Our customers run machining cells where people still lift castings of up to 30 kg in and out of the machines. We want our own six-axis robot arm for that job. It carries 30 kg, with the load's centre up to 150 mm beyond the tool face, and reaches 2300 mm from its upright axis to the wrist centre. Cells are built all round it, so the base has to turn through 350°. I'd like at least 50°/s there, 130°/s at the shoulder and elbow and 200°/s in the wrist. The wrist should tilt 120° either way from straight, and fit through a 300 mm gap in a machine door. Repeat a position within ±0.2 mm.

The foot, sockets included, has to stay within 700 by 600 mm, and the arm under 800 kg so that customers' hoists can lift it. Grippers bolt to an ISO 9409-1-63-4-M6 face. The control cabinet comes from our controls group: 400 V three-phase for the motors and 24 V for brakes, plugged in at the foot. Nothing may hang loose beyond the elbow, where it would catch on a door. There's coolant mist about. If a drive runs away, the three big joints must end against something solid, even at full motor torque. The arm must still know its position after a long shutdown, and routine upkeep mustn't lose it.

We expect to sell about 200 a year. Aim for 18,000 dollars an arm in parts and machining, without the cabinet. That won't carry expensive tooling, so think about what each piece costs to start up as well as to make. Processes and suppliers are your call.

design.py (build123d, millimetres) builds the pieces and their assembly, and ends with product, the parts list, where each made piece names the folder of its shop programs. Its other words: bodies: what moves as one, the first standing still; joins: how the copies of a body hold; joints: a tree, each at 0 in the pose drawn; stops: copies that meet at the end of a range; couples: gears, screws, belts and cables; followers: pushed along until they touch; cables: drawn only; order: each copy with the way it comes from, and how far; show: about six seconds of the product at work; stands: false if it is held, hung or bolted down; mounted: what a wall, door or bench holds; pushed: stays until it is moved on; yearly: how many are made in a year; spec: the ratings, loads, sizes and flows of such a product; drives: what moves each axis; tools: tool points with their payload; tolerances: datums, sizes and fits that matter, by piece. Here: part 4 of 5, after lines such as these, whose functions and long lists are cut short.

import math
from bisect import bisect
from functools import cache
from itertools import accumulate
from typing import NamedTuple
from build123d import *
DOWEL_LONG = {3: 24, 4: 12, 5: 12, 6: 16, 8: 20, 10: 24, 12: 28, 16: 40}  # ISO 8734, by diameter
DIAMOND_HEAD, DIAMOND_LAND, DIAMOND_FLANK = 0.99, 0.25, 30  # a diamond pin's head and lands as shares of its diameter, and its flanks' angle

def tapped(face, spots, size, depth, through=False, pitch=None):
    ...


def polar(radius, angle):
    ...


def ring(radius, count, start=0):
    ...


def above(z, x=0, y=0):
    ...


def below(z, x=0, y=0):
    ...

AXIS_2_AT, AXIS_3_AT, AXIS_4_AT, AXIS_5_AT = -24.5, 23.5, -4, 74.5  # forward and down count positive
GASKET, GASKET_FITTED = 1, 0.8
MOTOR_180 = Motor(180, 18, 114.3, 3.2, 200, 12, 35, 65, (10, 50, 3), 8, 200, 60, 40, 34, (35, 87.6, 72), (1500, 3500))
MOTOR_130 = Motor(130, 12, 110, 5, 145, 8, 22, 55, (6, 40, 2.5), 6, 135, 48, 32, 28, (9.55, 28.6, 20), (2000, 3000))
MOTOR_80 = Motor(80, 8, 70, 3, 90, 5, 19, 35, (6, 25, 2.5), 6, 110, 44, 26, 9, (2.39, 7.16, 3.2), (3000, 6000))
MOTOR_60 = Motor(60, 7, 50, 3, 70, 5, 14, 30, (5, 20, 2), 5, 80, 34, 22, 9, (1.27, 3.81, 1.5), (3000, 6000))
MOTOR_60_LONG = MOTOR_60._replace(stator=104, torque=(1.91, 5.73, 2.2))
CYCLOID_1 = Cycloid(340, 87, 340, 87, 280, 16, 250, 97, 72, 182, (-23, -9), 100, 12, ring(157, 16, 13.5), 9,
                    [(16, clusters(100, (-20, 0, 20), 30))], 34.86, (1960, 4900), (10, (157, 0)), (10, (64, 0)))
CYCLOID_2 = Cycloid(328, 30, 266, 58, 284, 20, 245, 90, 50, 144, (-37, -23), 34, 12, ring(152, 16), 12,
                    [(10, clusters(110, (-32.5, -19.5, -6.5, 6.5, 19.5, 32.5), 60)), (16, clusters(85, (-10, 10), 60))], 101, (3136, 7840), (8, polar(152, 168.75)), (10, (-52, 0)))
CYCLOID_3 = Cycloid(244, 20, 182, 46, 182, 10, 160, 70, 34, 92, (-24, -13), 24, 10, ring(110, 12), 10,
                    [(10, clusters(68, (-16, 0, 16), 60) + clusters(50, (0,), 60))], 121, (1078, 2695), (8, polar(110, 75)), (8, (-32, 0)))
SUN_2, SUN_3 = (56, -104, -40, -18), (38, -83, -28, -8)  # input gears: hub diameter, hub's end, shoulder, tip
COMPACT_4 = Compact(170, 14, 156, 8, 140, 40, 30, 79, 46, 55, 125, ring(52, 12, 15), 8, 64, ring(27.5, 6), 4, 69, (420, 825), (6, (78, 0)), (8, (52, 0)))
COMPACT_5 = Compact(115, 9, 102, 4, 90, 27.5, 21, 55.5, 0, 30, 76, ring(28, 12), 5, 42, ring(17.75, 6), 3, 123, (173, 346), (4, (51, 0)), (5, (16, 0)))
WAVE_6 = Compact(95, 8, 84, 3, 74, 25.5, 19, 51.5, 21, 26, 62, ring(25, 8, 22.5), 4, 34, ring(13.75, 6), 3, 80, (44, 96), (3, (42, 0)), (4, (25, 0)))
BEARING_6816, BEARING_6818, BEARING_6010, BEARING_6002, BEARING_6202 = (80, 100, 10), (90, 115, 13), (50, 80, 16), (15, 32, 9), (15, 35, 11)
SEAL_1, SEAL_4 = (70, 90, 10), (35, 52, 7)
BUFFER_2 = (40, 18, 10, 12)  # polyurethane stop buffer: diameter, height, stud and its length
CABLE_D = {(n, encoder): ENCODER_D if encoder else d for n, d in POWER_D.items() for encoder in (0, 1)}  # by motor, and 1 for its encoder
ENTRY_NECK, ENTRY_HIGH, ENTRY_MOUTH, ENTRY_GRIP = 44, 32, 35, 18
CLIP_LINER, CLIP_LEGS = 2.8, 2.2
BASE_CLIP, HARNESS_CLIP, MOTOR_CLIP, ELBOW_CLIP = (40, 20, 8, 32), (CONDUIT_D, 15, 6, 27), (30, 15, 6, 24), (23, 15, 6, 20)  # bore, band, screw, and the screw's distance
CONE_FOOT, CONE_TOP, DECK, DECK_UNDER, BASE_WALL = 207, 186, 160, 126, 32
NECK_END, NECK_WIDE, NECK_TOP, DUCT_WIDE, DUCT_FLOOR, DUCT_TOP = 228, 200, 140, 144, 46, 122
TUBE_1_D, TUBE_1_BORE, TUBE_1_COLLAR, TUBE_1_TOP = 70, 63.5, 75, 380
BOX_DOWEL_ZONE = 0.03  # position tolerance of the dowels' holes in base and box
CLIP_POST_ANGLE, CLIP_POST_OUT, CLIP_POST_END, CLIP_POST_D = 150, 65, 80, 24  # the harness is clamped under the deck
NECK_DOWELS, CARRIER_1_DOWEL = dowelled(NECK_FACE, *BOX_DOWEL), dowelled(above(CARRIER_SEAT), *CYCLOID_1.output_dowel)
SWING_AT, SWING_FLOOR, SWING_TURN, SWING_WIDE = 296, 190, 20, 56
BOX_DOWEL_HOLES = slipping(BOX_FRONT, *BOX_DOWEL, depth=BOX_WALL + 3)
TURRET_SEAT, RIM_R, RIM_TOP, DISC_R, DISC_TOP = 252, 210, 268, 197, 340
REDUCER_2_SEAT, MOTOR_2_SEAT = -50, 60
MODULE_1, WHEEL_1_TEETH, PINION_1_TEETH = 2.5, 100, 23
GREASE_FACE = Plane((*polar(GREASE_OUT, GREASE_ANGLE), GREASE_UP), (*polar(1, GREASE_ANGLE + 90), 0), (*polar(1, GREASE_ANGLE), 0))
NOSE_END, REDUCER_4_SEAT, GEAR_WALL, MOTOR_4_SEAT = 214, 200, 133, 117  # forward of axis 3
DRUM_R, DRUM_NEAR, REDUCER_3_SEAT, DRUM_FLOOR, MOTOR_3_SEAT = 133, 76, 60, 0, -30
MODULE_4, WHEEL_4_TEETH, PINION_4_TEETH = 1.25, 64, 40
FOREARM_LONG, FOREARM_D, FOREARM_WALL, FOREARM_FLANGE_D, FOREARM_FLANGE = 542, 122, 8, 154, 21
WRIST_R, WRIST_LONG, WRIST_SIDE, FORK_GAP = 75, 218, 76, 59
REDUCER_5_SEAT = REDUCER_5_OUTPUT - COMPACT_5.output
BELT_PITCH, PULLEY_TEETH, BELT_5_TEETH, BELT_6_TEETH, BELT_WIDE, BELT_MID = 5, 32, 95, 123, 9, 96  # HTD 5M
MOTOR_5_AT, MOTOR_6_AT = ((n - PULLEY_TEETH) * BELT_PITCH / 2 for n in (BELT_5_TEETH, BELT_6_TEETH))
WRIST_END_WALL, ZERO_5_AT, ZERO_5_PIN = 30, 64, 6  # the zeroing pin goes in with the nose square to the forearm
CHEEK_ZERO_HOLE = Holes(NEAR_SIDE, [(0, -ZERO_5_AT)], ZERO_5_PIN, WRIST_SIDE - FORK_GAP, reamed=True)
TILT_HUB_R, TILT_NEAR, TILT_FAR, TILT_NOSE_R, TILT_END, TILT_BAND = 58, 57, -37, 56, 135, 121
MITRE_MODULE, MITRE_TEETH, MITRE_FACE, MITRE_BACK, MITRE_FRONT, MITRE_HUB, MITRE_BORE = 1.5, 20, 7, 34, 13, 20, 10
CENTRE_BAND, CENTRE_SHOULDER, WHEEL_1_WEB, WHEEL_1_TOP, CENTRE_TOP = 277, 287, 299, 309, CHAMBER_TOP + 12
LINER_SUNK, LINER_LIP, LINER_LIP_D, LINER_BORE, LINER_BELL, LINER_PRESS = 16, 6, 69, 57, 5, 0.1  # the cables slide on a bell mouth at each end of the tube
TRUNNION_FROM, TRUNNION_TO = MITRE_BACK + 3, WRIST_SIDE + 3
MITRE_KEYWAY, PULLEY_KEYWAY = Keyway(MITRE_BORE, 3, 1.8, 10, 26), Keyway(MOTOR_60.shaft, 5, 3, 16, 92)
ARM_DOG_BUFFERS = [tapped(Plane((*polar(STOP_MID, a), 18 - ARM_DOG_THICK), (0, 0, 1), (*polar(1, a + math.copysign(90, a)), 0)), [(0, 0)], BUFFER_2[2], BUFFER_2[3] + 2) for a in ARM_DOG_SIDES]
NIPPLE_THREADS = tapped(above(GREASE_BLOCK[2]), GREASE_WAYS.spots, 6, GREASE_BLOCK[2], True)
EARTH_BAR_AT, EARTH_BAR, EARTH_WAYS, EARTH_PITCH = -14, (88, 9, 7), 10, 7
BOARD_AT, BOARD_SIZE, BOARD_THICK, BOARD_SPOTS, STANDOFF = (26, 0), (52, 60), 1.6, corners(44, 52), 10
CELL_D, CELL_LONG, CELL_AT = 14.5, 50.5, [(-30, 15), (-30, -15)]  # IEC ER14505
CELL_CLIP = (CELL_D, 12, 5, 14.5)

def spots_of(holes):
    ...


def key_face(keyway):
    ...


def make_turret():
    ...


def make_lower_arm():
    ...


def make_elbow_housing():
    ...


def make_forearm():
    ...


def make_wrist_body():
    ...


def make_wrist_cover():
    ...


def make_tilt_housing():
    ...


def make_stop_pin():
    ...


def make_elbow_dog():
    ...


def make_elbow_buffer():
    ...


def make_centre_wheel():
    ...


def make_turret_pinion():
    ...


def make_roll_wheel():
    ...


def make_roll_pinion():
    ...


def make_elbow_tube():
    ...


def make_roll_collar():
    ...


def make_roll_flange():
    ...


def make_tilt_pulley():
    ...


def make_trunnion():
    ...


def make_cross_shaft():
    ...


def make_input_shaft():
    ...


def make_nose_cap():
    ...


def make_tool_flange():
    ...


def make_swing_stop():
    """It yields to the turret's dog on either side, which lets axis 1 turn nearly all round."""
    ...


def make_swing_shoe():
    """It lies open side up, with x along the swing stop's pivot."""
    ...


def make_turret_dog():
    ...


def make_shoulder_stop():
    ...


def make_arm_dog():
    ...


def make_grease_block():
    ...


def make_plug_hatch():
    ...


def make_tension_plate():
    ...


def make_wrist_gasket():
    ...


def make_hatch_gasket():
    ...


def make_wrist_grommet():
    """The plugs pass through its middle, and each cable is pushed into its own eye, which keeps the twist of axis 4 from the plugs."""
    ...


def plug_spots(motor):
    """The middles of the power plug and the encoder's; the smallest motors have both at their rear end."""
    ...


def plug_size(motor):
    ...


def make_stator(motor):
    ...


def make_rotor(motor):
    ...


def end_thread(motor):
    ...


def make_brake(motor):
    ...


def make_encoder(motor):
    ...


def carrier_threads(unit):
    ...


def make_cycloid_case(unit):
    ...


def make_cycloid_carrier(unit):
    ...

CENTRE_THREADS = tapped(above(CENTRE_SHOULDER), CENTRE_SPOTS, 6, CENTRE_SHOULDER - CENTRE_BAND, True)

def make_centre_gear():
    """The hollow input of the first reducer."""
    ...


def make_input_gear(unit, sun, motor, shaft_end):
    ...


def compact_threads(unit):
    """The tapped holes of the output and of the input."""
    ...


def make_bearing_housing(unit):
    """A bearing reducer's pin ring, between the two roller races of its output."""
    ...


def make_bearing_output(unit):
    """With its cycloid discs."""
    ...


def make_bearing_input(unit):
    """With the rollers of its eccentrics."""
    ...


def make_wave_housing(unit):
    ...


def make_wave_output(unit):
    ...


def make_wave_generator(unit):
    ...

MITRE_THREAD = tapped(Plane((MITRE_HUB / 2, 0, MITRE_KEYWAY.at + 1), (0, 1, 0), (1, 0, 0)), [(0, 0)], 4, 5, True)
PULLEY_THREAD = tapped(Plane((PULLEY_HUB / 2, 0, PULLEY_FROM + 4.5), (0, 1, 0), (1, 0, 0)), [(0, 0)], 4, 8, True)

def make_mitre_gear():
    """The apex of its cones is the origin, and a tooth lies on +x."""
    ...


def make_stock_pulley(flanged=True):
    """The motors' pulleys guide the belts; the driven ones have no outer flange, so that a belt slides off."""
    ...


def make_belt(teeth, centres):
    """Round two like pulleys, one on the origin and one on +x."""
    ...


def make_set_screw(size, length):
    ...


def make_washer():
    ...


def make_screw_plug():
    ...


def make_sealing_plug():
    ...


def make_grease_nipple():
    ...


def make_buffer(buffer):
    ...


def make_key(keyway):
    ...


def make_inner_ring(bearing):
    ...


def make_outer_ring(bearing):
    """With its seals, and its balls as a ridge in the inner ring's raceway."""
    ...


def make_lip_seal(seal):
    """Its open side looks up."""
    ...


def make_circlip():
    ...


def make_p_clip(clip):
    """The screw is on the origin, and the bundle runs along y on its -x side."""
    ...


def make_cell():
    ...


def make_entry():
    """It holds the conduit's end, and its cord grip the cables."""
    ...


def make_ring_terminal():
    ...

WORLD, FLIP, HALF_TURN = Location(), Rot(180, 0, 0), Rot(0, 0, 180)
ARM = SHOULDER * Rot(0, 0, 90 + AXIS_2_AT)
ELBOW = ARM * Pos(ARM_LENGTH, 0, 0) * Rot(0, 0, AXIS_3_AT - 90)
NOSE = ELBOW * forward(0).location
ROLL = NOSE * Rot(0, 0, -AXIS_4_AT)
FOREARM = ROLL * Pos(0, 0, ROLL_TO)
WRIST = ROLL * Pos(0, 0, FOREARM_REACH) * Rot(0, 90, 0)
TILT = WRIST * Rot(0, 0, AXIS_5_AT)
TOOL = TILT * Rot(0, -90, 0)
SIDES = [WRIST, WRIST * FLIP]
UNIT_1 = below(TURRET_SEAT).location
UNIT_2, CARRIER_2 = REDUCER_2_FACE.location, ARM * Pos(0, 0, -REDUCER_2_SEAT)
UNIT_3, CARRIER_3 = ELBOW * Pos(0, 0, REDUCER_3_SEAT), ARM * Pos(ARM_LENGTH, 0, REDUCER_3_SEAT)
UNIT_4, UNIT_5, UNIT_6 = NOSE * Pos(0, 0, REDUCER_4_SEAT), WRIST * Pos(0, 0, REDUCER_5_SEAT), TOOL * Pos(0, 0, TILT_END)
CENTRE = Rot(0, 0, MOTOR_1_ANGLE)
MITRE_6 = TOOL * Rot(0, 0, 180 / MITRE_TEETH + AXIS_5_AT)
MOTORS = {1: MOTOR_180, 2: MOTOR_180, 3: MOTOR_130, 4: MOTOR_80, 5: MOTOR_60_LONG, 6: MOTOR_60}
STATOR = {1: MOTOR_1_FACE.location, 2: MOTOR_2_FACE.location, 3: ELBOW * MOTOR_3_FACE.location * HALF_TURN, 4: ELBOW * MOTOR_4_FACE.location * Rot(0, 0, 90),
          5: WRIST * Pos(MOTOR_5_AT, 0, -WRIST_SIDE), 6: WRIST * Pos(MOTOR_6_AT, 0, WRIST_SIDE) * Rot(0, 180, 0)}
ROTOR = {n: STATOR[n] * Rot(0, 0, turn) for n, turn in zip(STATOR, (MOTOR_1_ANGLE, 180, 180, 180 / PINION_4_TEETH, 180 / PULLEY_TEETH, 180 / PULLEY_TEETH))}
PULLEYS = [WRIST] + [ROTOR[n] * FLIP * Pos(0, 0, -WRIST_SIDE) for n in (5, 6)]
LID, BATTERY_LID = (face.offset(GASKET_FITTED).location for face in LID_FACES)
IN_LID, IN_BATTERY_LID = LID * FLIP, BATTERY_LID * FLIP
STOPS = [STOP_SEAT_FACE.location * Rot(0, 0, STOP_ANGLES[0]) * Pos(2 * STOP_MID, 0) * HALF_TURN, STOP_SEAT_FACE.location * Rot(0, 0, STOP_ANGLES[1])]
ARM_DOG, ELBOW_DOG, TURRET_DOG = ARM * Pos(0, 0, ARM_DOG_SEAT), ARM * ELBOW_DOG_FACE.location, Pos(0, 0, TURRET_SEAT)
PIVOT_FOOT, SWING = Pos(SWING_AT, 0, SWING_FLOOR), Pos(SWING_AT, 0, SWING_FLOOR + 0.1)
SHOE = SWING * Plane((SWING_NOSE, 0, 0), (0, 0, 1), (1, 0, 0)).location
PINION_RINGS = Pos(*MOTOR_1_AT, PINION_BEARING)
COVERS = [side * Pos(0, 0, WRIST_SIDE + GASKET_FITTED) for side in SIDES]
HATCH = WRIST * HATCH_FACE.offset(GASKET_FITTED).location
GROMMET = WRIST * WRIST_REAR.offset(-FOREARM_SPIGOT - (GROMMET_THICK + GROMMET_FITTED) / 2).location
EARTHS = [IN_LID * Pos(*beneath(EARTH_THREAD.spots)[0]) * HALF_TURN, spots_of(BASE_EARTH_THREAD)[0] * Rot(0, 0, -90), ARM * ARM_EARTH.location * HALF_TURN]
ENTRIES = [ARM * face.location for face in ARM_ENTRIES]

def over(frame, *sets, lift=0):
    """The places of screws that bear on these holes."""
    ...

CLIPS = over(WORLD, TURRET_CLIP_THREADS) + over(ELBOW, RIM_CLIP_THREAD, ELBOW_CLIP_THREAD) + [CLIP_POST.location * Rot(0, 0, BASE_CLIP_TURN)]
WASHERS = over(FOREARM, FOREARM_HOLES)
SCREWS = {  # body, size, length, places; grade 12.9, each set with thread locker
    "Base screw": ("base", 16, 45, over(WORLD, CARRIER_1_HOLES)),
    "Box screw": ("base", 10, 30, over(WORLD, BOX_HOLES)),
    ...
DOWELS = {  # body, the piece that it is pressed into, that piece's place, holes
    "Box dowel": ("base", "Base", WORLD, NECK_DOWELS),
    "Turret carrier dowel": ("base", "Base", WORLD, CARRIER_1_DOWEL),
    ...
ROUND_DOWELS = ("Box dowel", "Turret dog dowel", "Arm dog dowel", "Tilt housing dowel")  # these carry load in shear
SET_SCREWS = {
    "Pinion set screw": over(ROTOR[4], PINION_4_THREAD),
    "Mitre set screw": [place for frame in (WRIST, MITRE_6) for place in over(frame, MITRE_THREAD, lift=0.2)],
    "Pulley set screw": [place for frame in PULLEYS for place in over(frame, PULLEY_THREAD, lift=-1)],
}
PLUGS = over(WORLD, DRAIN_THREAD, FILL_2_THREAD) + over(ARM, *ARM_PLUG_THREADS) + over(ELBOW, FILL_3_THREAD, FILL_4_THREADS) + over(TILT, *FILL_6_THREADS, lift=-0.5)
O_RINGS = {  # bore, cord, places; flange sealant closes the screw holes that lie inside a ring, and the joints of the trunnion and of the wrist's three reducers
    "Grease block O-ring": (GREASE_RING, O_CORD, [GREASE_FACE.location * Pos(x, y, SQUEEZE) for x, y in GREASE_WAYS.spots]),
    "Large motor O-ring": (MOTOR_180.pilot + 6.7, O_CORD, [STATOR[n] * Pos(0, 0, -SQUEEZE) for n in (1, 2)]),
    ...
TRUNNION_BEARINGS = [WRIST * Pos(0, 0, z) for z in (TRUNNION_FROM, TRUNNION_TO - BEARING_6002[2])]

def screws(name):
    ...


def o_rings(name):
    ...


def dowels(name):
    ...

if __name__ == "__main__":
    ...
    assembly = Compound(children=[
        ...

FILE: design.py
        *[IN_BATTERY_LID * Pos(x, y, CELL_D / 2 + CLIP_LINER) * Rot(0, 90, 0) * make_cell() for x, y in CELL_AT],  # Cell
        *[place * make_ring_terminal() for place in EARTHS],  # Earth terminal
        SWING * make_swing_stop(),  # Swing stop-1
        SHOE * make_swing_shoe(),  # Swing shoe-1
        PIVOT_FOOT * make_stop_pin(),  # Stop pin-1
        make_turret(),  # Turret-1
        UNIT_1 * make_cycloid_case(CYCLOID_1),  # Turret reducer case-1
        UNIT_1 * make_cycloid_carrier(CYCLOID_1),  # Turret reducer carrier-1
        CENTRE * make_centre_gear(),  # Turret reducer centre gear-1
        CENTRE * make_centre_wheel(),  # Centre wheel-1
        Pos(0, 0, CENTRE_TOP - BEARING_6816[2]) * make_inner_ring(BEARING_6816),  # Centre bearing inner ring-1
        Pos(0, 0, CENTRE_TOP - BEARING_6816[2]) * make_outer_ring(BEARING_6816),  # Centre bearing outer ring-1
        below(CENTRE_TOP + SEAL_1[2] + 2).location * make_lip_seal(SEAL_1),  # Turret seal-1
        ROTOR[1] * make_turret_pinion(),  # Turret pinion-1
        PINION_RINGS * make_inner_ring(BEARING_6010),  # Pinion bearing inner ring-1
        PINION_RINGS * make_outer_ring(BEARING_6010),  # Pinion bearing outer ring-1
        TURRET_DOG * make_turret_dog(),  # Turret dog-1
        GREASE_FACE.location * make_grease_block(),  # Grease block-1
        *[place * make_grease_nipple() for place in over(GREASE_FACE.location, NIPPLE_THREADS)],  # Grease nipple
        *[CLIPS[k] * make_p_clip(HARNESS_CLIP) for k in (0, 2)],  # Harness clip
        CLIPS[1] * make_p_clip(MOTOR_CLIP),  # Motor clip-1
        *[STATOR[n] * make_stator(MOTOR_180) for n in (1, 2)],  # Large stator
        *[ROTOR[n] * make_rotor(MOTOR_180) for n in (1, 2)],  # Large rotor
        *[STATOR[n] * make_brake(MOTOR_180) for n in (1, 2)],  # Large brake
        *[STATOR[n] * make_encoder(MOTOR_180) for n in (1, 2)],  # Large encoder
        UNIT_2 * make_cycloid_case(CYCLOID_2),  # Shoulder reducer case-1
        CARRIER_2 * make_cycloid_carrier(CYCLOID_2),  # Shoulder reducer carrier-1
        UNIT_2 * make_input_gear(CYCLOID_2, SUN_2, MOTOR_180, REDUCER_2_SEAT - MOTOR_2_SEAT + MOTOR_180.shaft_long),  # Shoulder reducer input gear-1
        *[place * make_shoulder_stop() for place in STOPS],  # Shoulder stop
        ARM * make_lower_arm(),  # Lower arm-1
        ARM_DOG * make_arm_dog(),  # Arm dog-1
        *[place * make_buffer(BUFFER_2) for place in over(ARM_DOG, *ARM_DOG_BUFFERS)],  # Shoulder buffer
        ELBOW_DOG * make_elbow_dog(),  # Elbow dog-1
        ELBOW_DOG * make_elbow_buffer(),  # Elbow buffer-1
        *[place * make_entry() for place in ENTRIES],  # Arm entry
        ELBOW * make_elbow_housing(),  # Elbow housing-1
        UNIT_3 * make_cycloid_case(CYCLOID_3),  # Elbow reducer case-1
        CARRIER_3 * make_cycloid_carrier(CYCLOID_3),  # Elbow reducer carrier-1
        UNIT_3 * make_input_gear(CYCLOID_3, SUN_3, MOTOR_130, MOTOR_3_SEAT - REDUCER_3_SEAT + MOTOR_130.shaft_long),  # Elbow reducer input gear-1
        STATOR[3] * make_stator(MOTOR_130),  # Elbow stator-1
        ROTOR[3] * make_rotor(MOTOR_130),  # Elbow rotor-1
        STATOR[3] * make_brake(MOTOR_130),  # Elbow brake-1
        STATOR[3] * make_encoder(MOTOR_130),  # Elbow encoder-1
        CLIPS[3] * make_p_clip(ELBOW_CLIP),  # Elbow clip-1
        STATOR[4] * make_stator(MOTOR_80),  # Roll stator-1
        ROTOR[4] * make_rotor(MOTOR_80),  # Roll rotor-1
        STATOR[4] * make_brake(MOTOR_80),  # Roll brake-1
        STATOR[4] * make_encoder(MOTOR_80),  # Roll encoder-1
        ROTOR[4] * make_roll_pinion(),  # Roll pinion-1
        NOSE * make_roll_wheel(),  # Roll wheel-1
        NOSE * Pos(0, 0, GEAR_WALL - SEAL_4[2] - 1) * make_lip_seal(SEAL_4),  # Elbow seal-1
        UNIT_4 * make_bearing_housing(COMPACT_4),  # Roll reducer housing-1
        ROLL * Pos(0, 0, REDUCER_4_SEAT) * make_bearing_output(COMPACT_4),  # Roll reducer output-1
        UNIT_4 * make_bearing_input(COMPACT_4),  # Roll reducer input shaft-1
        ROLL * make_roll_collar(),  # Roll collar-1
        ROLL * make_elbow_tube(),  # Elbow tube-1
        ROLL * make_roll_flange(),  # Roll flange-1
        FOREARM * make_forearm(),  # Forearm-1
        WRIST * make_wrist_body(),  # Wrist body-1
        STATOR[5] * make_stator(MOTOR_60_LONG),  # Tilt stator-1
        ROTOR[5] * make_rotor(MOTOR_60_LONG),  # Tilt rotor-1
        STATOR[5] * make_brake(MOTOR_60_LONG),  # Tilt brake-1
        STATOR[5] * make_encoder(MOTOR_60_LONG),  # Tilt encoder-1
        STATOR[6] * make_stator(MOTOR_60),  # Wrist stator-1
        ROTOR[6] * make_rotor(MOTOR_60),  # Wrist rotor-1
        STATOR[6] * make_brake(MOTOR_60),  # Wrist brake-1
        STATOR[6] * make_encoder(MOTOR_60),  # Wrist encoder-1
        *[STATOR[n] * FLIP * make_tension_plate() for n in (5, 6)],  # Tension plate
        PULLEYS[0] * make_stock_pulley(False),  # Cross pulley-1
        *[place * make_stock_pulley() for place in PULLEYS[1:]],  # Pulley
        WRIST * Pos(0, 0, -BELT_MID) * make_belt(BELT_5_TEETH, MOTOR_5_AT),  # Tilt belt-1
        WRIST * Pos(0, 0, BELT_MID) * make_belt(BELT_6_TEETH, MOTOR_6_AT),  # Flange belt-1
        WRIST * make_tilt_pulley(),  # Tilt pulley-1
        UNIT_5 * make_bearing_housing(COMPACT_5),  # Tilt reducer housing-1
        TILT * Pos(0, 0, REDUCER_5_SEAT) * make_bearing_output(COMPACT_5),  # Tilt reducer output-1
        UNIT_5 * make_bearing_input(COMPACT_5),  # Tilt reducer input shaft-1
        *[side * Pos(0, 0, WRIST_SIDE + (GASKET_FITTED - GASKET) / 2) * make_wrist_gasket() for side in SIDES],  # Wrist gasket
        *[place * make_wrist_cover() for place in COVERS],  # Wrist cover
        GROMMET * make_wrist_grommet(),  # Wrist grommet-1
        HATCH * Pos(0, 0, -(GASKET + GASKET_FITTED) / 2) * make_hatch_gasket(),  # Hatch gasket-1
        HATCH * make_plug_hatch(),  # Plug hatch-1
        *[place * make_sealing_plug() for place in over(WRIST, CHEEK_ZERO_HOLE)],  # Sealing plug
        TILT * make_tilt_housing(),  # Tilt housing-1
        TILT * make_trunnion(),  # Trunnion-1
        WRIST * Pos(0, 0, WRIST_SIDE - BEARING_6818[2]) * make_inner_ring(BEARING_6818),  # Fork bearing inner ring-1
        WRIST * Pos(0, 0, WRIST_SIDE - BEARING_6818[2]) * make_outer_ring(BEARING_6818),  # Fork bearing outer ring-1
        WRIST * make_cross_shaft(),  # Cross shaft-1
        *[place * make_inner_ring(BEARING_6002) for place in TRUNNION_BEARINGS],  # Cross bearing inner ring
        *[place * make_outer_ring(BEARING_6002) for place in TRUNNION_BEARINGS],  # Cross bearing outer ring
        WRIST * Pos(0, 0, TRUNNION_TO + 0.05) * make_circlip(),  # Circlip-1
        WRIST * key_face(PULLEY_KEYWAY).location * make_key(PULLEY_KEYWAY),  # Pulley key-1
        *[place * key_face(MITRE_KEYWAY).location * make_key(MITRE_KEYWAY) for place in (WRIST, MITRE_6)],  # Mitre key
        *[place * make_mitre_gear() for place in (WRIST, MITRE_6)],  # Mitre gear
        MITRE_6 * make_input_shaft(),  # Input shaft-1
        TOOL * Pos(0, 0, MITRE_BACK) * make_inner_ring(BEARING_6202),  # Input bearing inner ring-1
        TOOL * Pos(0, 0, MITRE_BACK) * make_outer_ring(BEARING_6202),  # Input bearing outer ring-1
        UNIT_6 * make_wave_housing(WAVE_6),  # Flange reducer housing-1
        UNIT_6 * make_wave_output(WAVE_6),  # Flange reducer output-1
        MITRE_6 * Pos(0, 0, TILT_END) * make_wave_generator(WAVE_6),  # Flange reducer wave generator-1
        TOOL * make_nose_cap(),  # Nose cap-1
        TOOL * make_tool_flange(),  # Tool flange-1
        *[place * make_screw_plug() for place in PLUGS],  # Grease plug
        *[place * make_set_screw(5, 6) for place in SET_SCREWS["Pinion set screw"]],  # Pinion set screw
        *[place * make_set_screw(4, 4) for place in SET_SCREWS["Mitre set screw"]],  # Mitre set screw
        *[place * make_set_screw(4, 6) for place in SET_SCREWS["Pulley set screw"]],  # Pulley set screw
        *o_rings("Grease block O-ring"),  # Grease block O-ring
        *o_rings("Large motor O-ring"),  # Large motor O-ring
        *o_rings("Elbow motor O-ring"),  # Elbow motor O-ring
        *o_rings("Roll motor O-ring"),  # Roll motor O-ring
        *o_rings("Turret case O-ring"),  # Turret case O-ring
        *o_rings("Shoulder case O-ring"),  # Shoulder case O-ring
        *o_rings("Elbow case O-ring"),  # Elbow case O-ring
        *o_rings("Turret carrier O-ring"),  # Turret carrier O-ring
        *o_rings("Shoulder carrier O-ring"),  # Shoulder carrier O-ring
        *o_rings("Elbow carrier O-ring"),  # Elbow carrier O-ring
        *dowels("Box dowel"),  # Box dowel
        *dowels("Turret carrier dowel"),  # Turret carrier dowel
        *dowels("Turret case dowel"),  # Turret case dowel
        *dowels("Turret dog dowel"),  # Turret dog dowel
        *dowels("Shoulder case dowel"),  # Shoulder case dowel
        *dowels("Shoulder carrier dowel"),  # Shoulder carrier dowel
        *dowels("Elbow carrier dowel"),  # Elbow carrier dowel
        *dowels("Arm dog dowel"),  # Arm dog dowel
        *dowels("Elbow case dowel"),  # Elbow case dowel
        *dowels("Roll reducer dowel"),  # Roll reducer dowel
        *dowels("Collar dowel"),  # Collar dowel
        *dowels("Roll flange dowel"),  # Roll flange dowel
        *dowels("Forearm dowel"),  # Forearm dowel
        *dowels("Wrist dowel"),  # Wrist dowel
        *dowels("Tilt reducer dowel"),  # Tilt reducer dowel
        *dowels("Tilt housing dowel"),  # Tilt housing dowel
        *dowels("Nose dowel"),  # Nose dowel
        *dowels("Tool flange dowel"),  # Tool flange dowel
        *[place * make_washer() for place in WASHERS],  # Wrist washer
        *screws("Base screw"),  # Base screw
        *screws("Box screw"),  # Box screw
        *screws("Base clip screw"),  # Base clip screw
        *screws("Plate screw"),  # Plate screw
        *screws("Socket screw"),  # Socket screw
        *screws("Board screw"),  # Board screw
        *screws("Cell clip screw"),  # Cell clip screw
        *screws("Plate earth screw"),  # Plate earth screw
        *screws("Base earth screw"),  # Base earth screw
        *screws("Earth bar screw"),  # Earth bar screw
        *screws("Near shoe screw"),  # Near shoe screw
        *screws("Far shoe screw"),  # Far shoe screw
        *screws("Turret screw"),  # Turret screw
        *screws("Centre wheel screw"),  # Centre wheel screw
        *screws("Turret pinion screw"),  # Turret pinion screw
        *screws("Turret motor screw"),  # Turret motor screw
        *screws("Turret dog screw"),  # Turret dog screw
        *screws("Grease block screw"),  # Grease block screw
        *screws("Turret clip screw"),  # Turret clip screw
        *screws("Shoulder ring screw"),  # Shoulder ring screw
        *screws("Shoulder motor screw"),  # Shoulder motor screw
        *screws("Shoulder gear screw"),  # Shoulder gear screw
        *screws("Shoulder stop screw"),  # Shoulder stop screw
        *screws("Shoulder outer screw"),  # Shoulder outer screw
        *screws("Shoulder inner screw"),  # Shoulder inner screw
        *screws("Arm dog screw"),  # Arm dog screw
        *screws("Arm earth screw"),  # Arm earth screw
        *screws("Arm entry screw"),  # Arm entry screw
        *screws("Elbow carrier screw"),  # Elbow carrier screw
        *screws("Elbow ring screw"),  # Elbow ring screw
        *screws("Elbow motor screw"),  # Elbow motor screw
        *screws("Elbow gear screw"),  # Elbow gear screw
        *screws("Drum clip screw"),  # Drum clip screw
        *screws("Elbow clip screw"),  # Elbow clip screw
        *screws("Roll reducer screw"),  # Roll reducer screw
        *screws("Roll motor screw"),  # Roll motor screw
        *screws("Roll wheel screw"),  # Roll wheel screw
        *screws("Collar screw"),  # Collar screw
        *screws("Roll flange screw"),  # Roll flange screw
        *screws("Forearm screw"),  # Forearm screw
        *screws("Wrist screw"),  # Wrist screw
        *screws("Tilt reducer screw"),  # Tilt reducer screw
        *screws("Tilt motor screw"),  # Tilt motor screw
        *screws("Flange motor screw"),  # Flange motor screw
        *screws("Near tension screw"),  # Near tension screw
        *screws("Far tension screw"),  # Far tension screw
        *screws("Near cover screw"),  # Near cover screw
        *screws("Far cover screw"),  # Far cover screw
        *screws("Hatch screw"),  # Hatch screw
        *screws("Tilt pulley screw"),  # Tilt pulley screw
        *screws("Tilt housing screw"),  # Tilt housing screw
        *screws("Trunnion screw"),  # Trunnion screw
        *screws("Nose screw"),  # Nose screw
        *screws("Input shaft screw"),  # Input shaft screw
        *screws("Tool flange screw"),  # Tool flange screw
    ])


# ---------------------------------------------------------------- The product

GREEN, BLACK, STEEL = "#6ad02b paint", "black paint", "blackened steel"
IRON, CAST_ALLOY, C45, GEAR_STEEL, ALLOY = "ductile iron", "aluminium A356", "steel C45", "case-hardening steel 16MnCr5", "aluminium 6061-T6"
PIN_STEEL, ACETAL, URETHANE = "alloy steel 42CrMo4", "acetal (POM)", "TPU"
MADE = {  # the foundry stress-relieves the iron castings and ages the aluminium ones to T6
    "Base": (IRON, GREEN), "Connector box": (IRON, GREEN), "Turret": (IRON, GREEN), "Lower arm": (IRON, GREEN), "Elbow housing": (IRON, GREEN),
    "Forearm": (CAST_ALLOY, GREEN), "Wrist body": (CAST_ALLOY, GREEN), "Wrist cover": (CAST_ALLOY, GREEN), "Tilt housing": (CAST_ALLOY, GREEN),
    "Base tube": (C45, STEEL), "Elbow tube": (C45, STEEL), "Roll collar": (C45, GREEN), "Roll flange": (C45, GREEN),
    "Centre wheel": (GEAR_STEEL, "steel"), "Turret pinion": (GEAR_STEEL, "steel"), "Roll wheel": (GEAR_STEEL, "steel"), "Roll pinion": (GEAR_STEEL, "steel"),
    "Tilt pulley": (ALLOY, "aluminium"), "Trunnion": (C45, "steel"), "Cross shaft": (C45, "steel"), "Input shaft": (C45, "steel"),
    "Nose cap": (ALLOY, GREEN), "Tool flange": (C45, STEEL), "Plug hatch": (ALLOY, "black anodised aluminium"),
    "Swing stop": (C45, GREEN), "Turret dog": (C45, GREEN), "Shoulder stop": (C45, GREEN), "Arm dog": (C45, GREEN), "Grease block": (ALLOY, GREEN),
    "Tension plate": ("mild steel S235", "zinc steel"), "Connector plate": ("mild steel S235", GREEN),
    "Box gasket": ("rubber NBR", "black rubber"), "Wrist gasket": ("rubber NBR", "black rubber"), "Battery board": ("FR4", "green"),
    "Battery plate": ("mild steel S235", GREEN), "Hatch gasket": ("rubber NBR", "black rubber"), "Wrist grommet": ("rubber NBR", "black rubber"),
    "Stop pin": (PIN_STEEL, GREEN), "Swing shoe": (URETHANE, "#6ad02b plastic"), "Elbow dog": (PIN_STEEL, STEEL), "Tube liner": (ACETAL, "black plastic"), "Elbow buffer": (URETHANE, "black plastic"),
}


def figures(vector):
    return [round(v, 4) + 0 for v in vector]


def point(frame, x=0, y=0, z=0):
    return figures((frame * Pos(x, y, z)).position)


def way(frame, x=0, y=0, z=1):
    return [round(v, 7) + 0 for v in ((frame * Pos(x, y, z)).position - frame.position).normalized()]


def threads(*sets):
    return [{"male": False, "d": h.d, "pitch": h.pitch, "from": point(spot), "to": point(spot, z=-h.depth)} for h in sets for spot in spots_of(h)]


def stud(d, pitch, long):
    return [{"male": True, "d": d, "pitch": pitch, "from": [0, 0, 0], "to": [0, 0, -long]}]


def bought(name, grams, finish="steel", material="steel", **more):
    return {"bought": name, "grams": grams, "finish": finish, "material": material, **more}


def servo(size, motor, power, grams):
    (torque, _, brake), (rpm, top) = motor.torque, motor.rpm
    name = f"AC servo motor, frame {motor.frame}, 400 V {power}, {torque} N m at {rpm} rpm, {top} rpm at most, with 24 V holding brake of {brake} N m and 23-bit multi-turn encoder"
    return {f"{size} stator": bought(name, grams[0], BLACK), f"{size} rotor": bought(name, grams[1], threads=threads(end_thread(motor))),
            f"{size} brake": bought(name, grams[2], BLACK), f"{size} encoder": bought(name, grams[3], BLACK, "aluminium")}


def cycloid(joint, unit, size, grams):
    name = f"cycloidal reducer, {size}, {unit.ratio} to 1, {unit.torque[0]} N m, with main bearings and seal"
    gear = {"centre gear": bought(name, grams[2], threads=threads(CENTRE_THREADS))} if unit is CYCLOID_1 else {"input gear": bought(name, grams[2])}
    parts = {"case": bought(name, grams[0], GREEN), "carrier": bought(name, grams[1], threads=threads(*carrier_threads(unit))), **gear}
    return {f"{joint} reducer {part}": entry for part, entry in parts.items()}


def compact(joint, unit, kind, shaft, grams):
    name = f"{kind}, ratio {unit.ratio}, {unit.torque[0]} N m"
    output, driven = compact_threads(unit)
    return {f"{joint} reducer housing": bought(name, grams[0], STEEL), f"{joint} reducer output": bought(name, grams[1], threads=threads(output)),
            f"{joint} reducer {shaft}": bought(name, grams[2], threads=threads(driven))}


def ball_bearing(place, kind, number, sizes, grams):
    name = f"{kind} ball bearing {number}-2RS, {sizes[0]} x {sizes[1]} x {sizes[2]}"
    return {f"{place} bearing inner ring": bought(name, 0.35 * grams), f"{place} bearing outer ring": bought(name, 0.65 * grams)}


def rubber(name, grams, grade="rubber NBR", **more):
    return bought(name, grams, "black rubber", grade, **more)


def stop_buffer(buffer, pitch, grams):
    d, high, thread, long = buffer
    return rubber(f"polyurethane stop buffer {d} x {high}, stud M{thread} x {long}", grams, URETHANE, threads=stud(thread, pitch, long))


def dowel(d):
    return bought(f"hardened dowel pin ISO 8734, {d} m6 x {DOWEL_LONG[d]}", round(0.006 * d * d * DOWEL_LONG[d], 1))


def diamond_pin(d):
    return bought(f"hardened diamond locating pin, shank {d} m6, head {DIAMOND_HEAD * d:g}, {DOWEL_LONG[d]} long", round(0.005 * d * d * DOWEL_LONG[d], 1))


def p_clip(clip, grams):
    return bought(f"cushioned cable clamp DIN 3016, {math.floor(clip[0])} x {clip[1]}, for M{clip[2]}", grams, "black rubber", "zinc steel")


PIECES = {
    **{name: {"folder": name.lower().replace(" ", "_"), "material": material, "finish": finish} for name, (material, finish) in MADE.items()},
    **servo("Large", MOTOR_180, "5.5 kW", (16000, 8500, 4200, 900)),
    **servo("Elbow", MOTOR_130, "2 kW", (5200, 2600, 1700, 400)),
    **servo("Roll", MOTOR_80, "750 W", (2000, 950, 650, 150)),
    **servo("Tilt", MOTOR_60_LONG, "600 W", (1250, 560, 380, 100)),
    **servo("Wrist", MOTOR_60, "400 W", (950, 420, 350, 100)),
    **cycloid("Turret", CYCLOID_1, "hollow, size 200C", (26000, 28000, 1700)),
    **cycloid("Shoulder", CYCLOID_2, "size 320E", (13500, 30000, 900)),
    **cycloid("Elbow", CYCLOID_3, "size 110E", (5800, 11300, 300)),
    **compact("Roll", COMPACT_4, "cycloidal bearing reducer with hollow input shaft, size 170, tilting moment 2000 N m", "input shaft", (2750, 4650, 700)),
    **compact("Tilt", COMPACT_5, "cycloidal bearing reducer, size 115, tilting moment 500 N m", "input shaft", (1100, 1200, 350)),
    **compact("Flange", WAVE_6, "strain wave gear unit with hollow input shaft and crossed-roller output bearing, high-torque size 20", "wave generator", (750, 330, 220)),
    **ball_bearing("Centre", "thin-section", 6816, BEARING_6816, 150),
    **ball_bearing("Fork", "thin-section", 6818, BEARING_6818, 280),
    **ball_bearing("Pinion", "deep groove", 6010, BEARING_6010, 260),
    **ball_bearing("Cross", "deep groove", 6002, BEARING_6002, 30),
    **ball_bearing("Input", "deep groove", 6202, BEARING_6202, 45),
    "Turret seal": rubber("rotary shaft seal 70 x 90 x 10, type A, nbr", 50),
    "Elbow seal": rubber("rotary shaft seal 35 x 52 x 7, type A, nbr", 18),
    "Mitre gear": bought("mitre gear, module 1.5, 20 teeth, hardened, bore 10 with keyway", 50, threads=threads(MITRE_THREAD)),
    "Pulley": bought("timing pulley HTD 5M, 32 teeth, 9 mm belt, bore 14, keyway", 75, "aluminium", "aluminium", threads=threads(PULLEY_THREAD)),
    "Cross pulley": bought("timing pulley HTD 5M, 32 teeth, 9 mm belt, without flanges, bore 14, keyway", 70, "aluminium", "aluminium", threads=threads(PULLEY_THREAD)),
    **{name: rubber(f"timing belt round-tooth 5 mm, 9 wide, endless, {teeth * BELT_PITCH} long, {teeth} teeth", 0.15 * teeth, "rubber CR") for name, teeth in (("Tilt belt", BELT_5_TEETH), ("Flange belt", BELT_6_TEETH))},
    "Pulley key": bought("parallel key DIN6885 A 5 x 5 x 16, steel C45", 3),
    "Mitre key": bought("parallel key DIN6885 A 3 x 3 x 10, steel C45", 0.7),
    "Circlip": bought("shaft circlip DIN 471 15 x 1, groove 14.3 x 1.1", 0.7, STEEL, "spring steel"),
    "Shoulder buffer": stop_buffer(BUFFER_2, 1.5, 50),
    "Grease plug": bought("taper screw plug DIN906 M10x1, steel, hexagon socket 5", 4, STEEL, threads=stud(10, 1, 8)),

    "Sealing plug": rubber(f"hollow push-in sealing plug with closed head, for a {ZERO_5_PIN} mm hole, nitrile rubber", 0.5),
    "Grease nipple": bought("cone-head lubricating nipple, thread M6", 3, STEEL, threads=stud(6, 1, 5.5)),
    "Base clip": p_clip(BASE_CLIP, 36), "Harness clip": p_clip(HARNESS_CLIP, 22), "Motor clip": p_clip(MOTOR_CLIP, 19), "Elbow clip": p_clip(ELBOW_CLIP, 16), "Cell clip": p_clip(CELL_CLIP, 8),
    "Arm entry": bought("split flange fitting for corrugated conduit 29, on a cut-out of size 10B, 98 x 58, with cord grip", 100, "black plastic", "PA6-GF30"),
    "Earth bar": bought(f"brass earth bar, {EARTH_WAYS} screw terminals, 88 x 9 x 7", 48, "brass", "brass"),
    "Wrist washer": {"bought": "ISO7089 M8"},
    "Power socket": bought("heavy-duty connector, size 24B, bulkhead housing with shield clamps and keyed modular insert, 6 x 70 A, 3 x 40 A and 24 x 10 A, 400 V", 340, "grey paint", "aluminium"),
    "Signal socket": bought("heavy-duty connector, size 16B, bulkhead housing with keyed insert, 40 x 10 A, 250 V", 240, "grey paint", "aluminium"),
    "Cell": bought("primary lithium cell ER14505, 3.6 V 2.6 Ah, with leads and keyed plug", 19, "violet plastic"),
    "Standoff": bought("brass board pillar, 10 high, M3 stud and M3 thread", 2, "brass", "brass",
                       threads=stud(3, 0.5, 6) + threads(tapped(above(STANDOFF), [(0, 0)], 3, 7))),
    "Earth terminal": bought("crimp ring terminal M5, 4 mm2", 2, "tin", "copper"),
    "Pinion set screw": {"bought": "ISO4026 M5x6"}, "Mitre set screw": {"bought": "ISO4026 M4x4"}, "Pulley set screw": {"bought": "ISO4026 M4x6"},
    **{name: {"bought": f"ORING {d:g}x{cord}"} for name, (d, cord, _) in O_RINGS.items()},
    **{name: (dowel if name in ROUND_DOWELS else diamond_pin)(round(holes.d)) for name, (_, _, _, holes) in DOWELS.items()},
    **{name: {"bought": f"ISO4762 M{size}x{length}", "finish": STEEL} for name, (_, size, length, _) in SCREWS.items()},
}


COUNTS = {**{name: len(group[3]) for name, group in SCREWS.items()}, **{name: len(group[3].spots) for name, group in DOWELS.items()}, "Wrist washer": len(WASHERS)}


def copies(*names):
    """Copies by their names; a name without a number stands for the first copy, or for all screws, dowels or washers of that name."""
    return [copy for name in names for copy in ([name] if name[-1].isdigit() else [f"{name}-{k + 1}" for k in range(COUNTS.get(name, 1))])]


def motor_parts(n, parts=("stator", "brake", "encoder")):
    size, copy = {1: ("Large", 1), 2: ("Large", 2), 3: ("Elbow", 1), 4: ("Roll", 1), 5: ("Tilt", 1), 6: ("Wrist", 1)}[n]
    return [f"{size} {part}-{copy}" for part in parts]


def rotor(n):
    return motor_parts(n, ["rotor"])[0]


def both(name):
    return f"{name}-1", f"{name}-2"


CARRIED = {
    "base": ["Base"],
    "swing stop": ["Swing stop", "Swing shoe"],
    "turret": ["Turret", "Turret reducer case", "Turret case O-ring", "Centre bearing outer ring", "Turret seal", "Turret dog", "Grease block", *both("Grease block O-ring"), *both("Grease nipple"),
               "Harness clip-1", "Motor clip", "Pinion bearing outer ring", *motor_parts(1), *motor_parts(2), *both("Large motor O-ring"), "Shoulder reducer case", "Shoulder case O-ring", *both("Shoulder stop"), "Grease plug-2"],
    "centre gear": ["Turret reducer centre gear", "Centre wheel", "Centre bearing inner ring"],
    "rotor 1": [rotor(1), "Turret pinion", "Pinion bearing inner ring"],
    "rotor 2": [rotor(2), "Shoulder reducer input gear"],
    "lower arm": ["Lower arm", "Shoulder reducer carrier", "Shoulder carrier O-ring", "Arm dog", *both("Shoulder buffer"), "Elbow dog", "Elbow buffer", *both("Arm entry"), "Earth terminal-3",
                  "Elbow reducer carrier", "Elbow carrier O-ring", "Grease plug-3", "Grease plug-4"],
    "elbow": ["Elbow housing", "Elbow reducer case", "Elbow case O-ring", *motor_parts(3), "Elbow motor O-ring", *motor_parts(4), "Roll motor O-ring", "Harness clip-2", "Elbow clip", "Elbow seal",
              "Roll reducer housing", "Grease plug-5", "Grease plug-6", "Grease plug-7"],
    "rotor 3": [rotor(3), "Elbow reducer input gear"],
    "rotor 4": [rotor(4), "Roll pinion", "Pinion set screw"],
    "roll input": ["Roll reducer input shaft", "Roll wheel"],
    "forearm": ["Forearm", "Roll reducer output", "Roll collar", "Elbow tube", "Roll flange", "Wrist washer", "Wrist body", *motor_parts(5), *motor_parts(6), *both("Tension plate"), "Tilt belt", "Flange belt",
                "Tilt reducer housing", "Fork bearing outer ring", *both("Wrist gasket"), *both("Wrist cover"), "Wrist grommet", "Hatch gasket", "Plug hatch", "Sealing plug"],
    "rotor 5": [rotor(5), "Pulley-1", "Pulley set screw-2"],
    "rotor 6": [rotor(6), "Pulley-2", "Pulley set screw-3"],
    "tilt input": ["Tilt reducer input shaft", "Tilt pulley"],
    "tilt": ["Tilt housing", "Tilt reducer output", "Trunnion", "Fork bearing inner ring", *both("Cross bearing outer ring"), "Input bearing outer ring", "Flange reducer housing", "Nose cap",
             "Grease plug-8", "Grease plug-9"],
    "cross shaft": ["Cross shaft", *both("Cross bearing inner ring"), "Circlip", "Pulley key", "Cross pulley", "Pulley set screw-1", "Mitre key-1", "Mitre gear-1", "Mitre set screw-1"],
    "flange input": ["Input shaft", "Flange reducer wave generator", "Input bearing inner ring", "Mitre key-2", "Mitre gear-2", "Mitre set screw-2"],
    "flange": ["Tool flange", "Flange reducer output"],
}
BODIES = {body: copies(*names, *(name for name, group in {**SCREWS, **DOWELS}.items() if group[0] == body)) for body, names in CARRIED.items()}


def hinge(name, on, moves, frame, limits=None, posed=0):
    joint = {"name": name, "type": "hinge", "on": on, "moves": moves, "at": point(frame), "axis": way(frame)}
    return {**joint, "range": [limit - posed for limit in limits]} if limits else joint


JOINTS = [
    hinge("axis 1", "base", "turret", Pos(0, 0, TURRET_SEAT), (-175, 175)),
    hinge("axis 2", "turret", "lower arm", UNIT_2, (-70, 120), AXIS_2_AT),
    hinge("axis 3", "lower arm", "elbow", UNIT_3, (-75, 60), AXIS_3_AT),
    hinge("axis 4", "elbow", "forearm", UNIT_4, (-150, 150), -AXIS_4_AT),
    hinge("axis 5", "forearm", "tilt", WRIST, (-135, 135), AXIS_5_AT),
    hinge("axis 6", "tilt", "flange", UNIT_6, (-360, 360)),
    hinge("centre gear", "turret", "centre gear", Pos(0, 0, CENTRE_BAND)),
    hinge("roll input", "elbow", "roll input", UNIT_4),
    hinge("tilt input", "forearm", "tilt input", UNIT_5),
    hinge("flange input", "tilt", "flange input", UNIT_6),
    hinge("cross shaft", "tilt", "cross shaft", TRUNNION_BEARINGS[0]),
    *(hinge(f"rotor {n}", on, f"rotor {n}", STATOR[n]) for n, on in zip(STATOR, ("turret", "turret", "elbow", "elbow", "forearm", "forearm"))),
    {**hinge("swing stop", "base", "swing stop", SWING, (-SWING_TURN, SWING_TURN)), "holds_by": "load"},  # it lies by friction where the turret's dog last pushed it
]


def couple(follows, drive, between, **how):
    return {"follows": follows, "drive": drive, "between": copies(*between), **how}


COUPLES = [
    couple("centre gear", "axis 1", ("Turret reducer centre gear", "Turret reducer carrier"), ratio=-CYCLOID_1.ratio, unit=True),
    couple("rotor 1", "centre gear", ("Turret pinion", "Centre wheel"), ratio=-WHEEL_1_TEETH / PINION_1_TEETH),
    couple("rotor 2", "axis 2", ("Shoulder reducer input gear", "Shoulder reducer carrier"), ratio=-CYCLOID_2.ratio, unit=True),
    couple("rotor 3", "axis 3", ("Elbow reducer input gear", "Elbow reducer carrier"), ratio=CYCLOID_3.ratio, unit=True),
    couple("roll input", "axis 4", ("Roll reducer input shaft", "Roll reducer output"), ratio=-COMPACT_4.ratio, unit=True),
    couple("rotor 4", "roll input", ("Roll pinion", "Roll wheel"), ratio=WHEEL_4_TEETH / PINION_4_TEETH),
    couple("tilt input", "axis 5", ("Tilt reducer input shaft", "Tilt reducer output"), ratio=-COMPACT_5.ratio, unit=True),
    couple("rotor 5", "tilt input", ("Pulley-1", "Tilt pulley"), belt="Tilt belt-1"),
    couple("flange input", "axis 6", ("Flange reducer wave generator", "Flange reducer output"), ratio=-WAVE_6.ratio, unit=True),
    couple("cross shaft", "flange input", both("Mitre gear"), ratio=-1),
    couple("rotor 6", "cross shaft", ("Pulley-2", "Cross pulley"), belt="Flange belt-1"),  # tilting axis 5 turns it too, by the same angle
]


def drive(n, unit, efficiency, speed, stage=1):
    """What the motor gives through its gearing, or what the reducer bears if that is less."""
    rated, peak = (math.floor(min(torque * stage * unit.ratio * efficiency, limit)) for torque, limit in zip(MOTORS[n].torque, unit.torque))
    return {"joint": f"axis {n}", "by": [motor_parts(n)[0], rotor(n)], "rated": rated, "peak": peak, "speed": speed, "brake": True}


# The wrist is rated for 30 kg with its centre up to 150 out from the flange, which takes 103 N m of axis 5 to hold level
DRIVES = [drive(1, CYCLOID_1, 0.75, 60, WHEEL_1_TEETH / PINION_1_TEETH), drive(2, CYCLOID_2, 0.8, 180), drive(3, CYCLOID_3, 0.8, 148),
          drive(4, COMPACT_4, 0.7, 222, WHEEL_4_TEETH / PINION_4_TEETH), drive(5, COMPACT_5, 0.65, 222), {**drive(6, WAVE_6, 0.6, 222), "with": "axis 5"}]
JOINS = [[*copies(a, b), kind] for a, b, kind in [
    ("Base tube", "Base", "press"), ("Elbow tube", "Roll collar", "press"), ("Turret seal", "Turret", "press"), ("Elbow seal", "Elbow housing", "press"),
    ("Stop pin", "Connector box", "press"), ("Elbow dog", "Lower arm", "press"), ("Wrist grommet", "Wrist body", "press"), ("Sealing plug", "Wrist body", "press"), *((copy, "Base tube", "press") for copy in both("Tube liner")),
    ("Centre bearing inner ring", "Turret reducer centre gear", "press"), ("Pinion bearing inner ring", "Turret pinion", "press"), ("Fork bearing inner ring", "Trunnion", "press"),
    *((copy, "Cross shaft", "press") for copy in both("Cross bearing inner ring")), ("Input bearing inner ring", "Input shaft", "press"),
    *((copy, piece, "press") for name, (_, piece, _, _) in DOWELS.items() for copy in copies(name)),
    ("Circlip", "Cross shaft", "snap"), *((cell, clip, "clamp") for cell, clip in zip(both("Cell"), both("Cell clip"))),
]]
TOLERANCES = {piece: {"features": [{"at": point(spot, z=-holes.depth / 2), "position": BOX_DOWEL_ZONE} for spot in spots_of(holes)]}
              for piece, holes in (("Base", NECK_DOWELS), ("Connector box", BOX_DOWEL_HOLES))}


# ---------------------------------------------------------------- Order of assembly

def put(names, frame=None, travel=0, towards=(0, 0, 1)):
    """One step; the pieces come from the frame's +z, or from its -z if travel is negative."""
    step = {"put": [names] if names[0] == "@" else copies(*([names] if isinstance(names, str) else names))}
    return {**step, "from": way(frame, *(math.copysign(1, travel) * v for v in towards)), "travel": abs(travel)} if frame else step


def screw_in(*names):
    return [put(name, SCREWS[name][3][0], SCREWS[name][2] + 25) for name in names]


def screw_in_from_side(name):
    """Each is laid in from the side, and then run home along the forearm."""
    places = SCREWS[name][3]
    outward = [(FOREARM.inverse() * place).position for place in places]
    return [{"put": [copy], "path": [figures(Vector(way(place)) * 24), figures(Vector(way(FOREARM, out.X, out.Y, 0)) * 100)]} for copy, place, out in zip(copies(name), places, outward)]


def press_in(*names):
    return [put(name, over(*DOWELS[name][2:])[0], 40) for name in names]


def screw_buffers(name, dog, holes):
    return [put(f"{name}-{k}", place, 20) for k, place in enumerate(over(dog, *holes), 1)]


def set_screw(name, k=1):
    return put(f"{name}-{k}", SET_SCREWS[name][k - 1], 25)


def plug(k):
    return put(f"Grease plug-{k}", PLUGS[k - 1], 30)


def aside(name, steps, frame, travel):
    return [{"group": name, "steps": steps}, put(f"@{name}", frame, travel)]


def whole_motor(n):
    return put([*motor_parts(n), rotor(n)])


def rings(place, k=1):
    return [f"{place} bearing {part} ring-{k}" for part in ("inner", "outer")]


def reducer(joint, *parts):
    return [f"{joint} reducer {part}" for part in parts or ("housing", "output", "input shaft")]


def wrist_motor(n, screw, tension):
    steps = [whole_motor(n), put(f"Tension plate-{n - 4}", STATOR[n], -40), *screw_in(screw), put(f"Pulley-{n - 4}", STATOR[n], -40), set_screw("Pulley set screw", n - 3)]
    return [*aside(f"motor {n}", steps, STATOR[n], -190), *screw_in(tension)]


TURRET_STEPS = [
    put("Turret"), put("Turret seal", WORLD, -100), *press_in("Turret case dowel", "Turret dog dowel", "Shoulder case dowel"),
    *aside("turret reducer", [put(reducer("Turret", "case", "carrier", "centre gear")), put("Turret case O-ring", WORLD, 100), put("Turret carrier O-ring", WORLD, -20),
                              put("Centre wheel", WORLD, 50), *screw_in("Centre wheel screw"), put(rings("Centre"), WORLD, 20)], WORLD, -130),
    *screw_in("Turret screw"), put("Turret dog", WORLD, -100), *screw_in("Turret dog screw"),
]
SWING_STEPS = [put("Swing stop"), put("Swing shoe", SHOE, -30), *screw_in("Near shoe screw", "Far shoe screw")]
SOCKET_STEPS = [
    put("Connector plate"), put("Power socket", LID, 40), put("Signal socket", LID, 40), *screw_in("Socket screw"),
    put("Earth bar", IN_LID, 30), put("Earth terminal-1", IN_LID, 30), *screw_in("Earth bar screw", "Plate earth screw"), put("Box gasket-1", IN_LID, 40),
]
BATTERY_STEPS = [
    put("Battery plate"), put([f"Standoff-{k}" for k in (1, 2, 3, 4)], IN_LID, 20), put("Battery board", IN_LID, 20), *screw_in("Board screw"),
    *(step for k in (1, 2) for step in aside(f"cell {k}", [put(f"Cell-{k}"), put(f"Cell clip-{k}", LID, 40, (1, 0, 0))], IN_LID, 30)), *screw_in("Cell clip screw"), put("Box gasket-2", IN_LID, 40),
]
ARM_STEPS = [
    put("Lower arm"), *press_in("Shoulder carrier dowel", "Elbow carrier dowel", "Arm dog dowel"),
    *aside("arm dog", [put("Arm dog"), *screw_buffers("Shoulder buffer", ARM_DOG, ARM_DOG_BUFFERS)], ARM, -40), *screw_in("Arm dog screw"),
    *aside("elbow dog", [put("Elbow dog"), put("Elbow buffer", ELBOW_DOG, -70)], ELBOW_DOG, 50),
    put("Earth terminal-3", ARM, -120), put("Arm earth screw", ARM, -120), put(both("Arm entry"), ARM, -40), *screw_in("Arm entry screw"), plug(3), plug(4),
]
ELBOW_STEPS = [
    put("Elbow housing"), plug(5), plug(6), plug(7), *press_in("Elbow case dowel", "Roll reducer dowel"),
    *aside("elbow reducer", [put(reducer("Elbow", "case", "carrier")), put("Elbow case O-ring", ELBOW, -40), put("Elbow carrier O-ring", ELBOW, 20)], ELBOW, 80), *screw_in("Elbow ring screw"),
    put("Elbow motor O-ring", STATOR[3], 20), *aside("motor 3", [whole_motor(3), put("Elbow reducer input gear", ELBOW, 70), *screw_in("Elbow gear screw")], STATOR[3], 110), *screw_in("Elbow motor screw"),
    put("Elbow seal", NOSE, 110), *aside("roll reducer", [put(reducer("Roll")), put("Roll wheel", NOSE, -20), *screw_in("Roll wheel screw")], NOSE, 100), *screw_in("Roll reducer screw"),
    put("Roll motor O-ring", STATOR[4], 20), *aside("motor 4", [whole_motor(4), put("Roll pinion", STATOR[4], -50), set_screw("Pinion set screw")], STATOR[4], 300), *screw_in("Roll motor screw"),
    *aside("collar", [put("Roll collar"), put("Elbow tube", ROLL, 170), *press_in("Collar dowel", "Roll flange dowel")], ROLL, 140), *screw_in("Collar screw"),
    put("Harness clip-2", CLIPS[2], 30), put("Elbow clip", CLIPS[3], 30), *screw_in("Drum clip screw", "Elbow clip screw"),
]
WRIST_STEPS = [
    put("Wrist body"), *press_in("Wrist dowel", "Tilt reducer dowel"), *aside("tilt housing", [put("Tilt housing"), plug(8), plug(9), *press_in("Nose dowel")], TOOL, 160), *press_in("Tilt housing dowel"),
    *aside("tilt reducer", [put(reducer("Tilt")), put("Tilt pulley", WRIST, -20), *screw_in("Tilt pulley screw")], WRIST, -60), *screw_in("Tilt reducer screw", "Tilt housing screw"),
    *aside("nose", [put(reducer("Flange", "housing", "output", "wave generator")), put("Input shaft", TOOL, -20), *screw_in("Input shaft screw"), put(rings("Input"), TOOL, -50), put("Mitre key-2", MITRE_6, 20, (1, 0, 0)),
                    put("Mitre gear-2", TOOL, -40), set_screw("Mitre set screw", 2)], TOOL, 140),
    put("Nose cap", TOOL, 30), *screw_in("Nose screw"), *aside("tool flange", [put("Tool flange"), *press_in("Tool flange dowel")], TOOL, 20), *screw_in("Tool flange screw"),
    *aside("trunnion", [put("Trunnion"), put(rings("Fork"), WRIST, -50), *aside("cross shaft", [put("Cross shaft"), put(rings("Cross", 1), WRIST, 80)], WRIST, -80),
                        put(rings("Cross", 2), WRIST, 40), put("Circlip", WRIST, 35),
                        put("Mitre key-1", WRIST, 60, (1, 0, 0)), put("Mitre gear-1", WRIST, -40), set_screw("Mitre set screw", 1)], WRIST, 90), *screw_in("Trunnion screw"),
    put("Pulley key", WRIST, 20, (1, 0, 0)), put("Cross pulley", WRIST, 40), set_screw("Pulley set screw", 1),
    *wrist_motor(5, "Tilt motor screw", "Far tension screw"), *wrist_motor(6, "Flange motor screw", "Near tension screw"),
    *({**put(belt), "in_place": "wound"} for belt in ("Tilt belt", "Flange belt")),  # each is hooked over its motor's pulley, slid on the driven one and tensioned by drawing the motor back
    put("Wrist grommet", GROMMET, 30),
]
FOREARM_STEPS = [  # a long driver reaches the wrist's screws through the forearm
    put("Forearm"), *aside("wrist", WRIST_STEPS, ROLL, 40), put("Wrist washer", ROLL, -FOREARM_LONG), put("Wrist screw", ROLL, -FOREARM_LONG - 40),
    *aside("roll flange", [put("Roll flange"), *press_in("Forearm dowel")], ROLL, -30), *screw_in("Forearm screw"),
]
ORDER = [
    put("Base"), plug(1), *press_in("Turret carrier dowel", "Box dowel"), *aside("base tube", [put("Base tube"), put("Tube liner-1", WORLD, 30), put("Tube liner-2", WORLD, -30)], WORLD, 80),
    *aside("turret", TURRET_STEPS, WORLD, 260), *screw_in("Base screw"), put("Base clip", WORLD, -90), *screw_in("Base clip screw"), put("Earth terminal-2", LID, 30), *screw_in("Base earth screw"),
    *aside("connector box", [put("Connector box"), *aside("swing stop", SWING_STEPS, WORLD, 90), put("Stop pin", WORLD, 130)], LID, 120), *screw_in("Box screw"),
    put(("Harness clip-1", "Motor clip"), CLIPS[0], 200), *screw_in("Turret clip screw"), put("Large motor O-ring-1", STATOR[1], 20),
    *aside("motor 1", [whole_motor(1), *aside("pinion", [put("Turret pinion"), put(rings("Pinion"), WORLD, 120)], WORLD, -70), *screw_in("Turret pinion screw")], WORLD, 400), *screw_in("Turret motor screw"),
    *aside("grease block", [put("Grease block"), put(both("Grease block O-ring"), GREASE_FACE.location, -20)], GREASE_FACE.location, 40), *screw_in("Grease block screw"),
    put(both("Grease nipple"), GREASE_FACE.location, 30), plug(2),
    *aside("shoulder reducer", [put(reducer("Shoulder", "case", "carrier")), put("Shoulder case O-ring", ARM, -50), put("Shoulder carrier O-ring", ARM, 20)], ARM, 220), *screw_in("Shoulder ring screw"),
    put("Large motor O-ring-2", STATOR[2], 20), *aside("motor 2", [whole_motor(2), put("Shoulder reducer input gear", ARM, 80), *screw_in("Shoulder gear screw")], STATOR[2], 300), *screw_in("Shoulder motor screw"),
    put(both("Shoulder stop"), ARM, 150), *screw_in("Shoulder stop screw"),
    *aside("lower arm", ARM_STEPS, ARM, 200), *screw_in("Shoulder inner screw", "Shoulder outer screw"),
    *aside("elbow", ELBOW_STEPS, ARM, -150), *screw_in("Elbow carrier screw"),
    *aside("forearm", FOREARM_STEPS, ROLL, 40), *screw_in_from_side("Roll flange screw"),
    put("Sealing plug", WRIST, 20),
    *(put(f"{name}-{k}", side, 50) for k, side in enumerate(SIDES, 1) for name in ("Wrist gasket", "Wrist cover")), *screw_in("Near cover screw", "Far cover screw"),
    put("Hatch gasket", HATCH, 20), put("Plug hatch", HATCH, 20), *screw_in("Hatch screw"),
    *aside("connector plate", SOCKET_STEPS, LID, 50), *aside("battery plate", BATTERY_STEPS, LID, 50), *screw_in("Plate screw"),
]


# ---------------------------------------------------------------- Cables

def stop_at(body, frame, at, heading):
    return [body, point(frame, *at), figures(way(frame, *heading))]


def bundle(lay, *stations):
    """A cable's stops along a bundle; a station is body, frame, place, heading and the way in which lay counts its x."""
    return [stop_at(body, frame, Plane(at, across, heading).from_local_coords(lay), heading) for body, frame, at, heading, across in stations]


def at_plug(body, n, encoder, side=0):
    """The cable's end at a motor's plug: at the face toward the flange, or at one of its sides."""
    (x, y, z), (wide, _, high) = plug_spots(MOTORS[n])[encoder], plug_size(MOTORS[n])
    return stop_at(body, STATOR[n], (x + side * wide / 2, y, z), (-side, 0, 0)) if side else stop_at(body, STATOR[n], (x, y, z - high / 2), (0, 0, 1))


X, Y, Z, BACK_X, BACK_Y, BACK_Z = (1, 0, 0), (0, 1, 0), (0, 0, 1), (-1, 0, 0), (0, -1, 0), (0, 0, -1)
EARTH = (0, 0)  # the lead of the arm's earth wire
BASE_LAY = dict(zip([*CABLE_D, EARTH], [(7.5, 0), (15, 7.5), (-7.5, 0), (-15, 7.5), (0, 12), (10, 11), (0, -9), (-10, 11), (8, -12.5), (14.5, -8.5), (-8, -12.5), (-14.5, -8.5), (0, -16)]))
ARM_LAY = dict(zip(list(BASE_LAY)[4:], [(0, 0), *ring(10.1, 8)]))
TURRET_LAY = dict(zip(CABLE_D, [(7.5, 0), (0, 8), (-7.5, 0), (0, -8)]))
CLIP_LAY = dict(zip(list(CABLE_D)[6:], ring(7.3, 6, 30)))
WRIST_LAY = dict(zip(list(CABLE_D)[8:], ring(5.2, 4, 135)))
OUTLETS = {1: (-44, -7), 2: (-28, -7), 3: (-14, -7), 4: (-36, 9), 5: (-26, 9), 6: (-16, 9)}  # on the power socket's insert; on the signal socket's they lie 10 further in


def through_clip(k, body, size=HARNESS_CLIP, heading=Y, across=BACK_X):
    return body, CLIPS[k], (-size[3], 0, size[0] / 2 + CLIP_LINER), heading, across


def through_entry(k, sense):
    """In by the fitting's neck and out through the wall behind it; the other way round if sense is -1."""
    return [("lower arm", ENTRIES[k], (0, 0, z), (0, 0, -sense), X) for z in (ENTRY_HIGH - ENTRY_GRIP, -12)[::sense]]


def along_arm(at, heading, across):
    return "lower arm", ARM, at, heading, across


def round_base(radius, angle, z):
    return "base", WORLD, (*polar(radius, angle), z), (*polar(1, angle - 90), 0), Z


# The harness lies round the base's hollow, whose slack lets the connector plate be drawn out by 200; past its clamp a free loop shares the twist of axis 1 with the run up the tube.
INWARD = Rot(0, 0, CLIP_POST_ANGLE + 50)
COIL = [("base", WORLD, (NECK_END - 10, 24, 84), (-1, -0.25, 0), Z), round_base(128, -60, 76), round_base(138, -120, 66), round_base(140, -170, 58),
        through_clip(4, "base", BASE_CLIP, BACK_Y, BACK_Z), ("base", INWARD, (-53, -115, 57), (-1, -0.18, 0), Z), ("base", INWARD, (-121, -58, 57), Y, Z),
        ("base", INWARD, (-63, 0, 57), X, Z), ("base", INWARD, (-18.5, 0, 75.5), (1, 0, 1), (-1, 0, 1)),
        ("base", INWARD, (0, 0, DECK_UNDER - LINER_LIP), Z, BACK_X), ("turret", WORLD, (0, 0, TUBE_1_TOP - 30), Z, X)]
# A conduit of 1050 takes the cables over the shoulder, and one of 600 over the elbow; each is held at both ends, and is long enough for the whole range.
SHOULDER_LOOP = [through_clip(0, "turret"), along_arm((250, -190, 0), (1, 0, -0.1), BACK_Y), along_arm((500, -190, -110), (0.8, 0.6, 0), (0.6, -0.8, 0)),
                 along_arm((555, -80, -60), (-0.1, 0.8, 0.6), X), along_arm((415, 0, 35), (-1, 0, 0.2), (0, 0.5, 1)), through_entry(0, 1)[0]]
ELBOW_LOOP = [through_entry(1, -1)[1], along_arm((475, -125, 55), (0.5, -0.85, 0.15), (-0.75, -0.35, 0.55)), along_arm((640, -160, 105), (0.85, 0.55, 0.05), (0.45, -0.75, 0.5)),
              through_clip(2, "elbow", heading=BACK_Y, across=X)]


def up_to_arm(lead):
    """From the base's neck to the hollow of the lower arm."""
    return bundle(BASE_LAY[lead], *COIL) + bundle(ARM_LAY[lead], *SHOULDER_LOOP, through_entry(0, 1)[1])
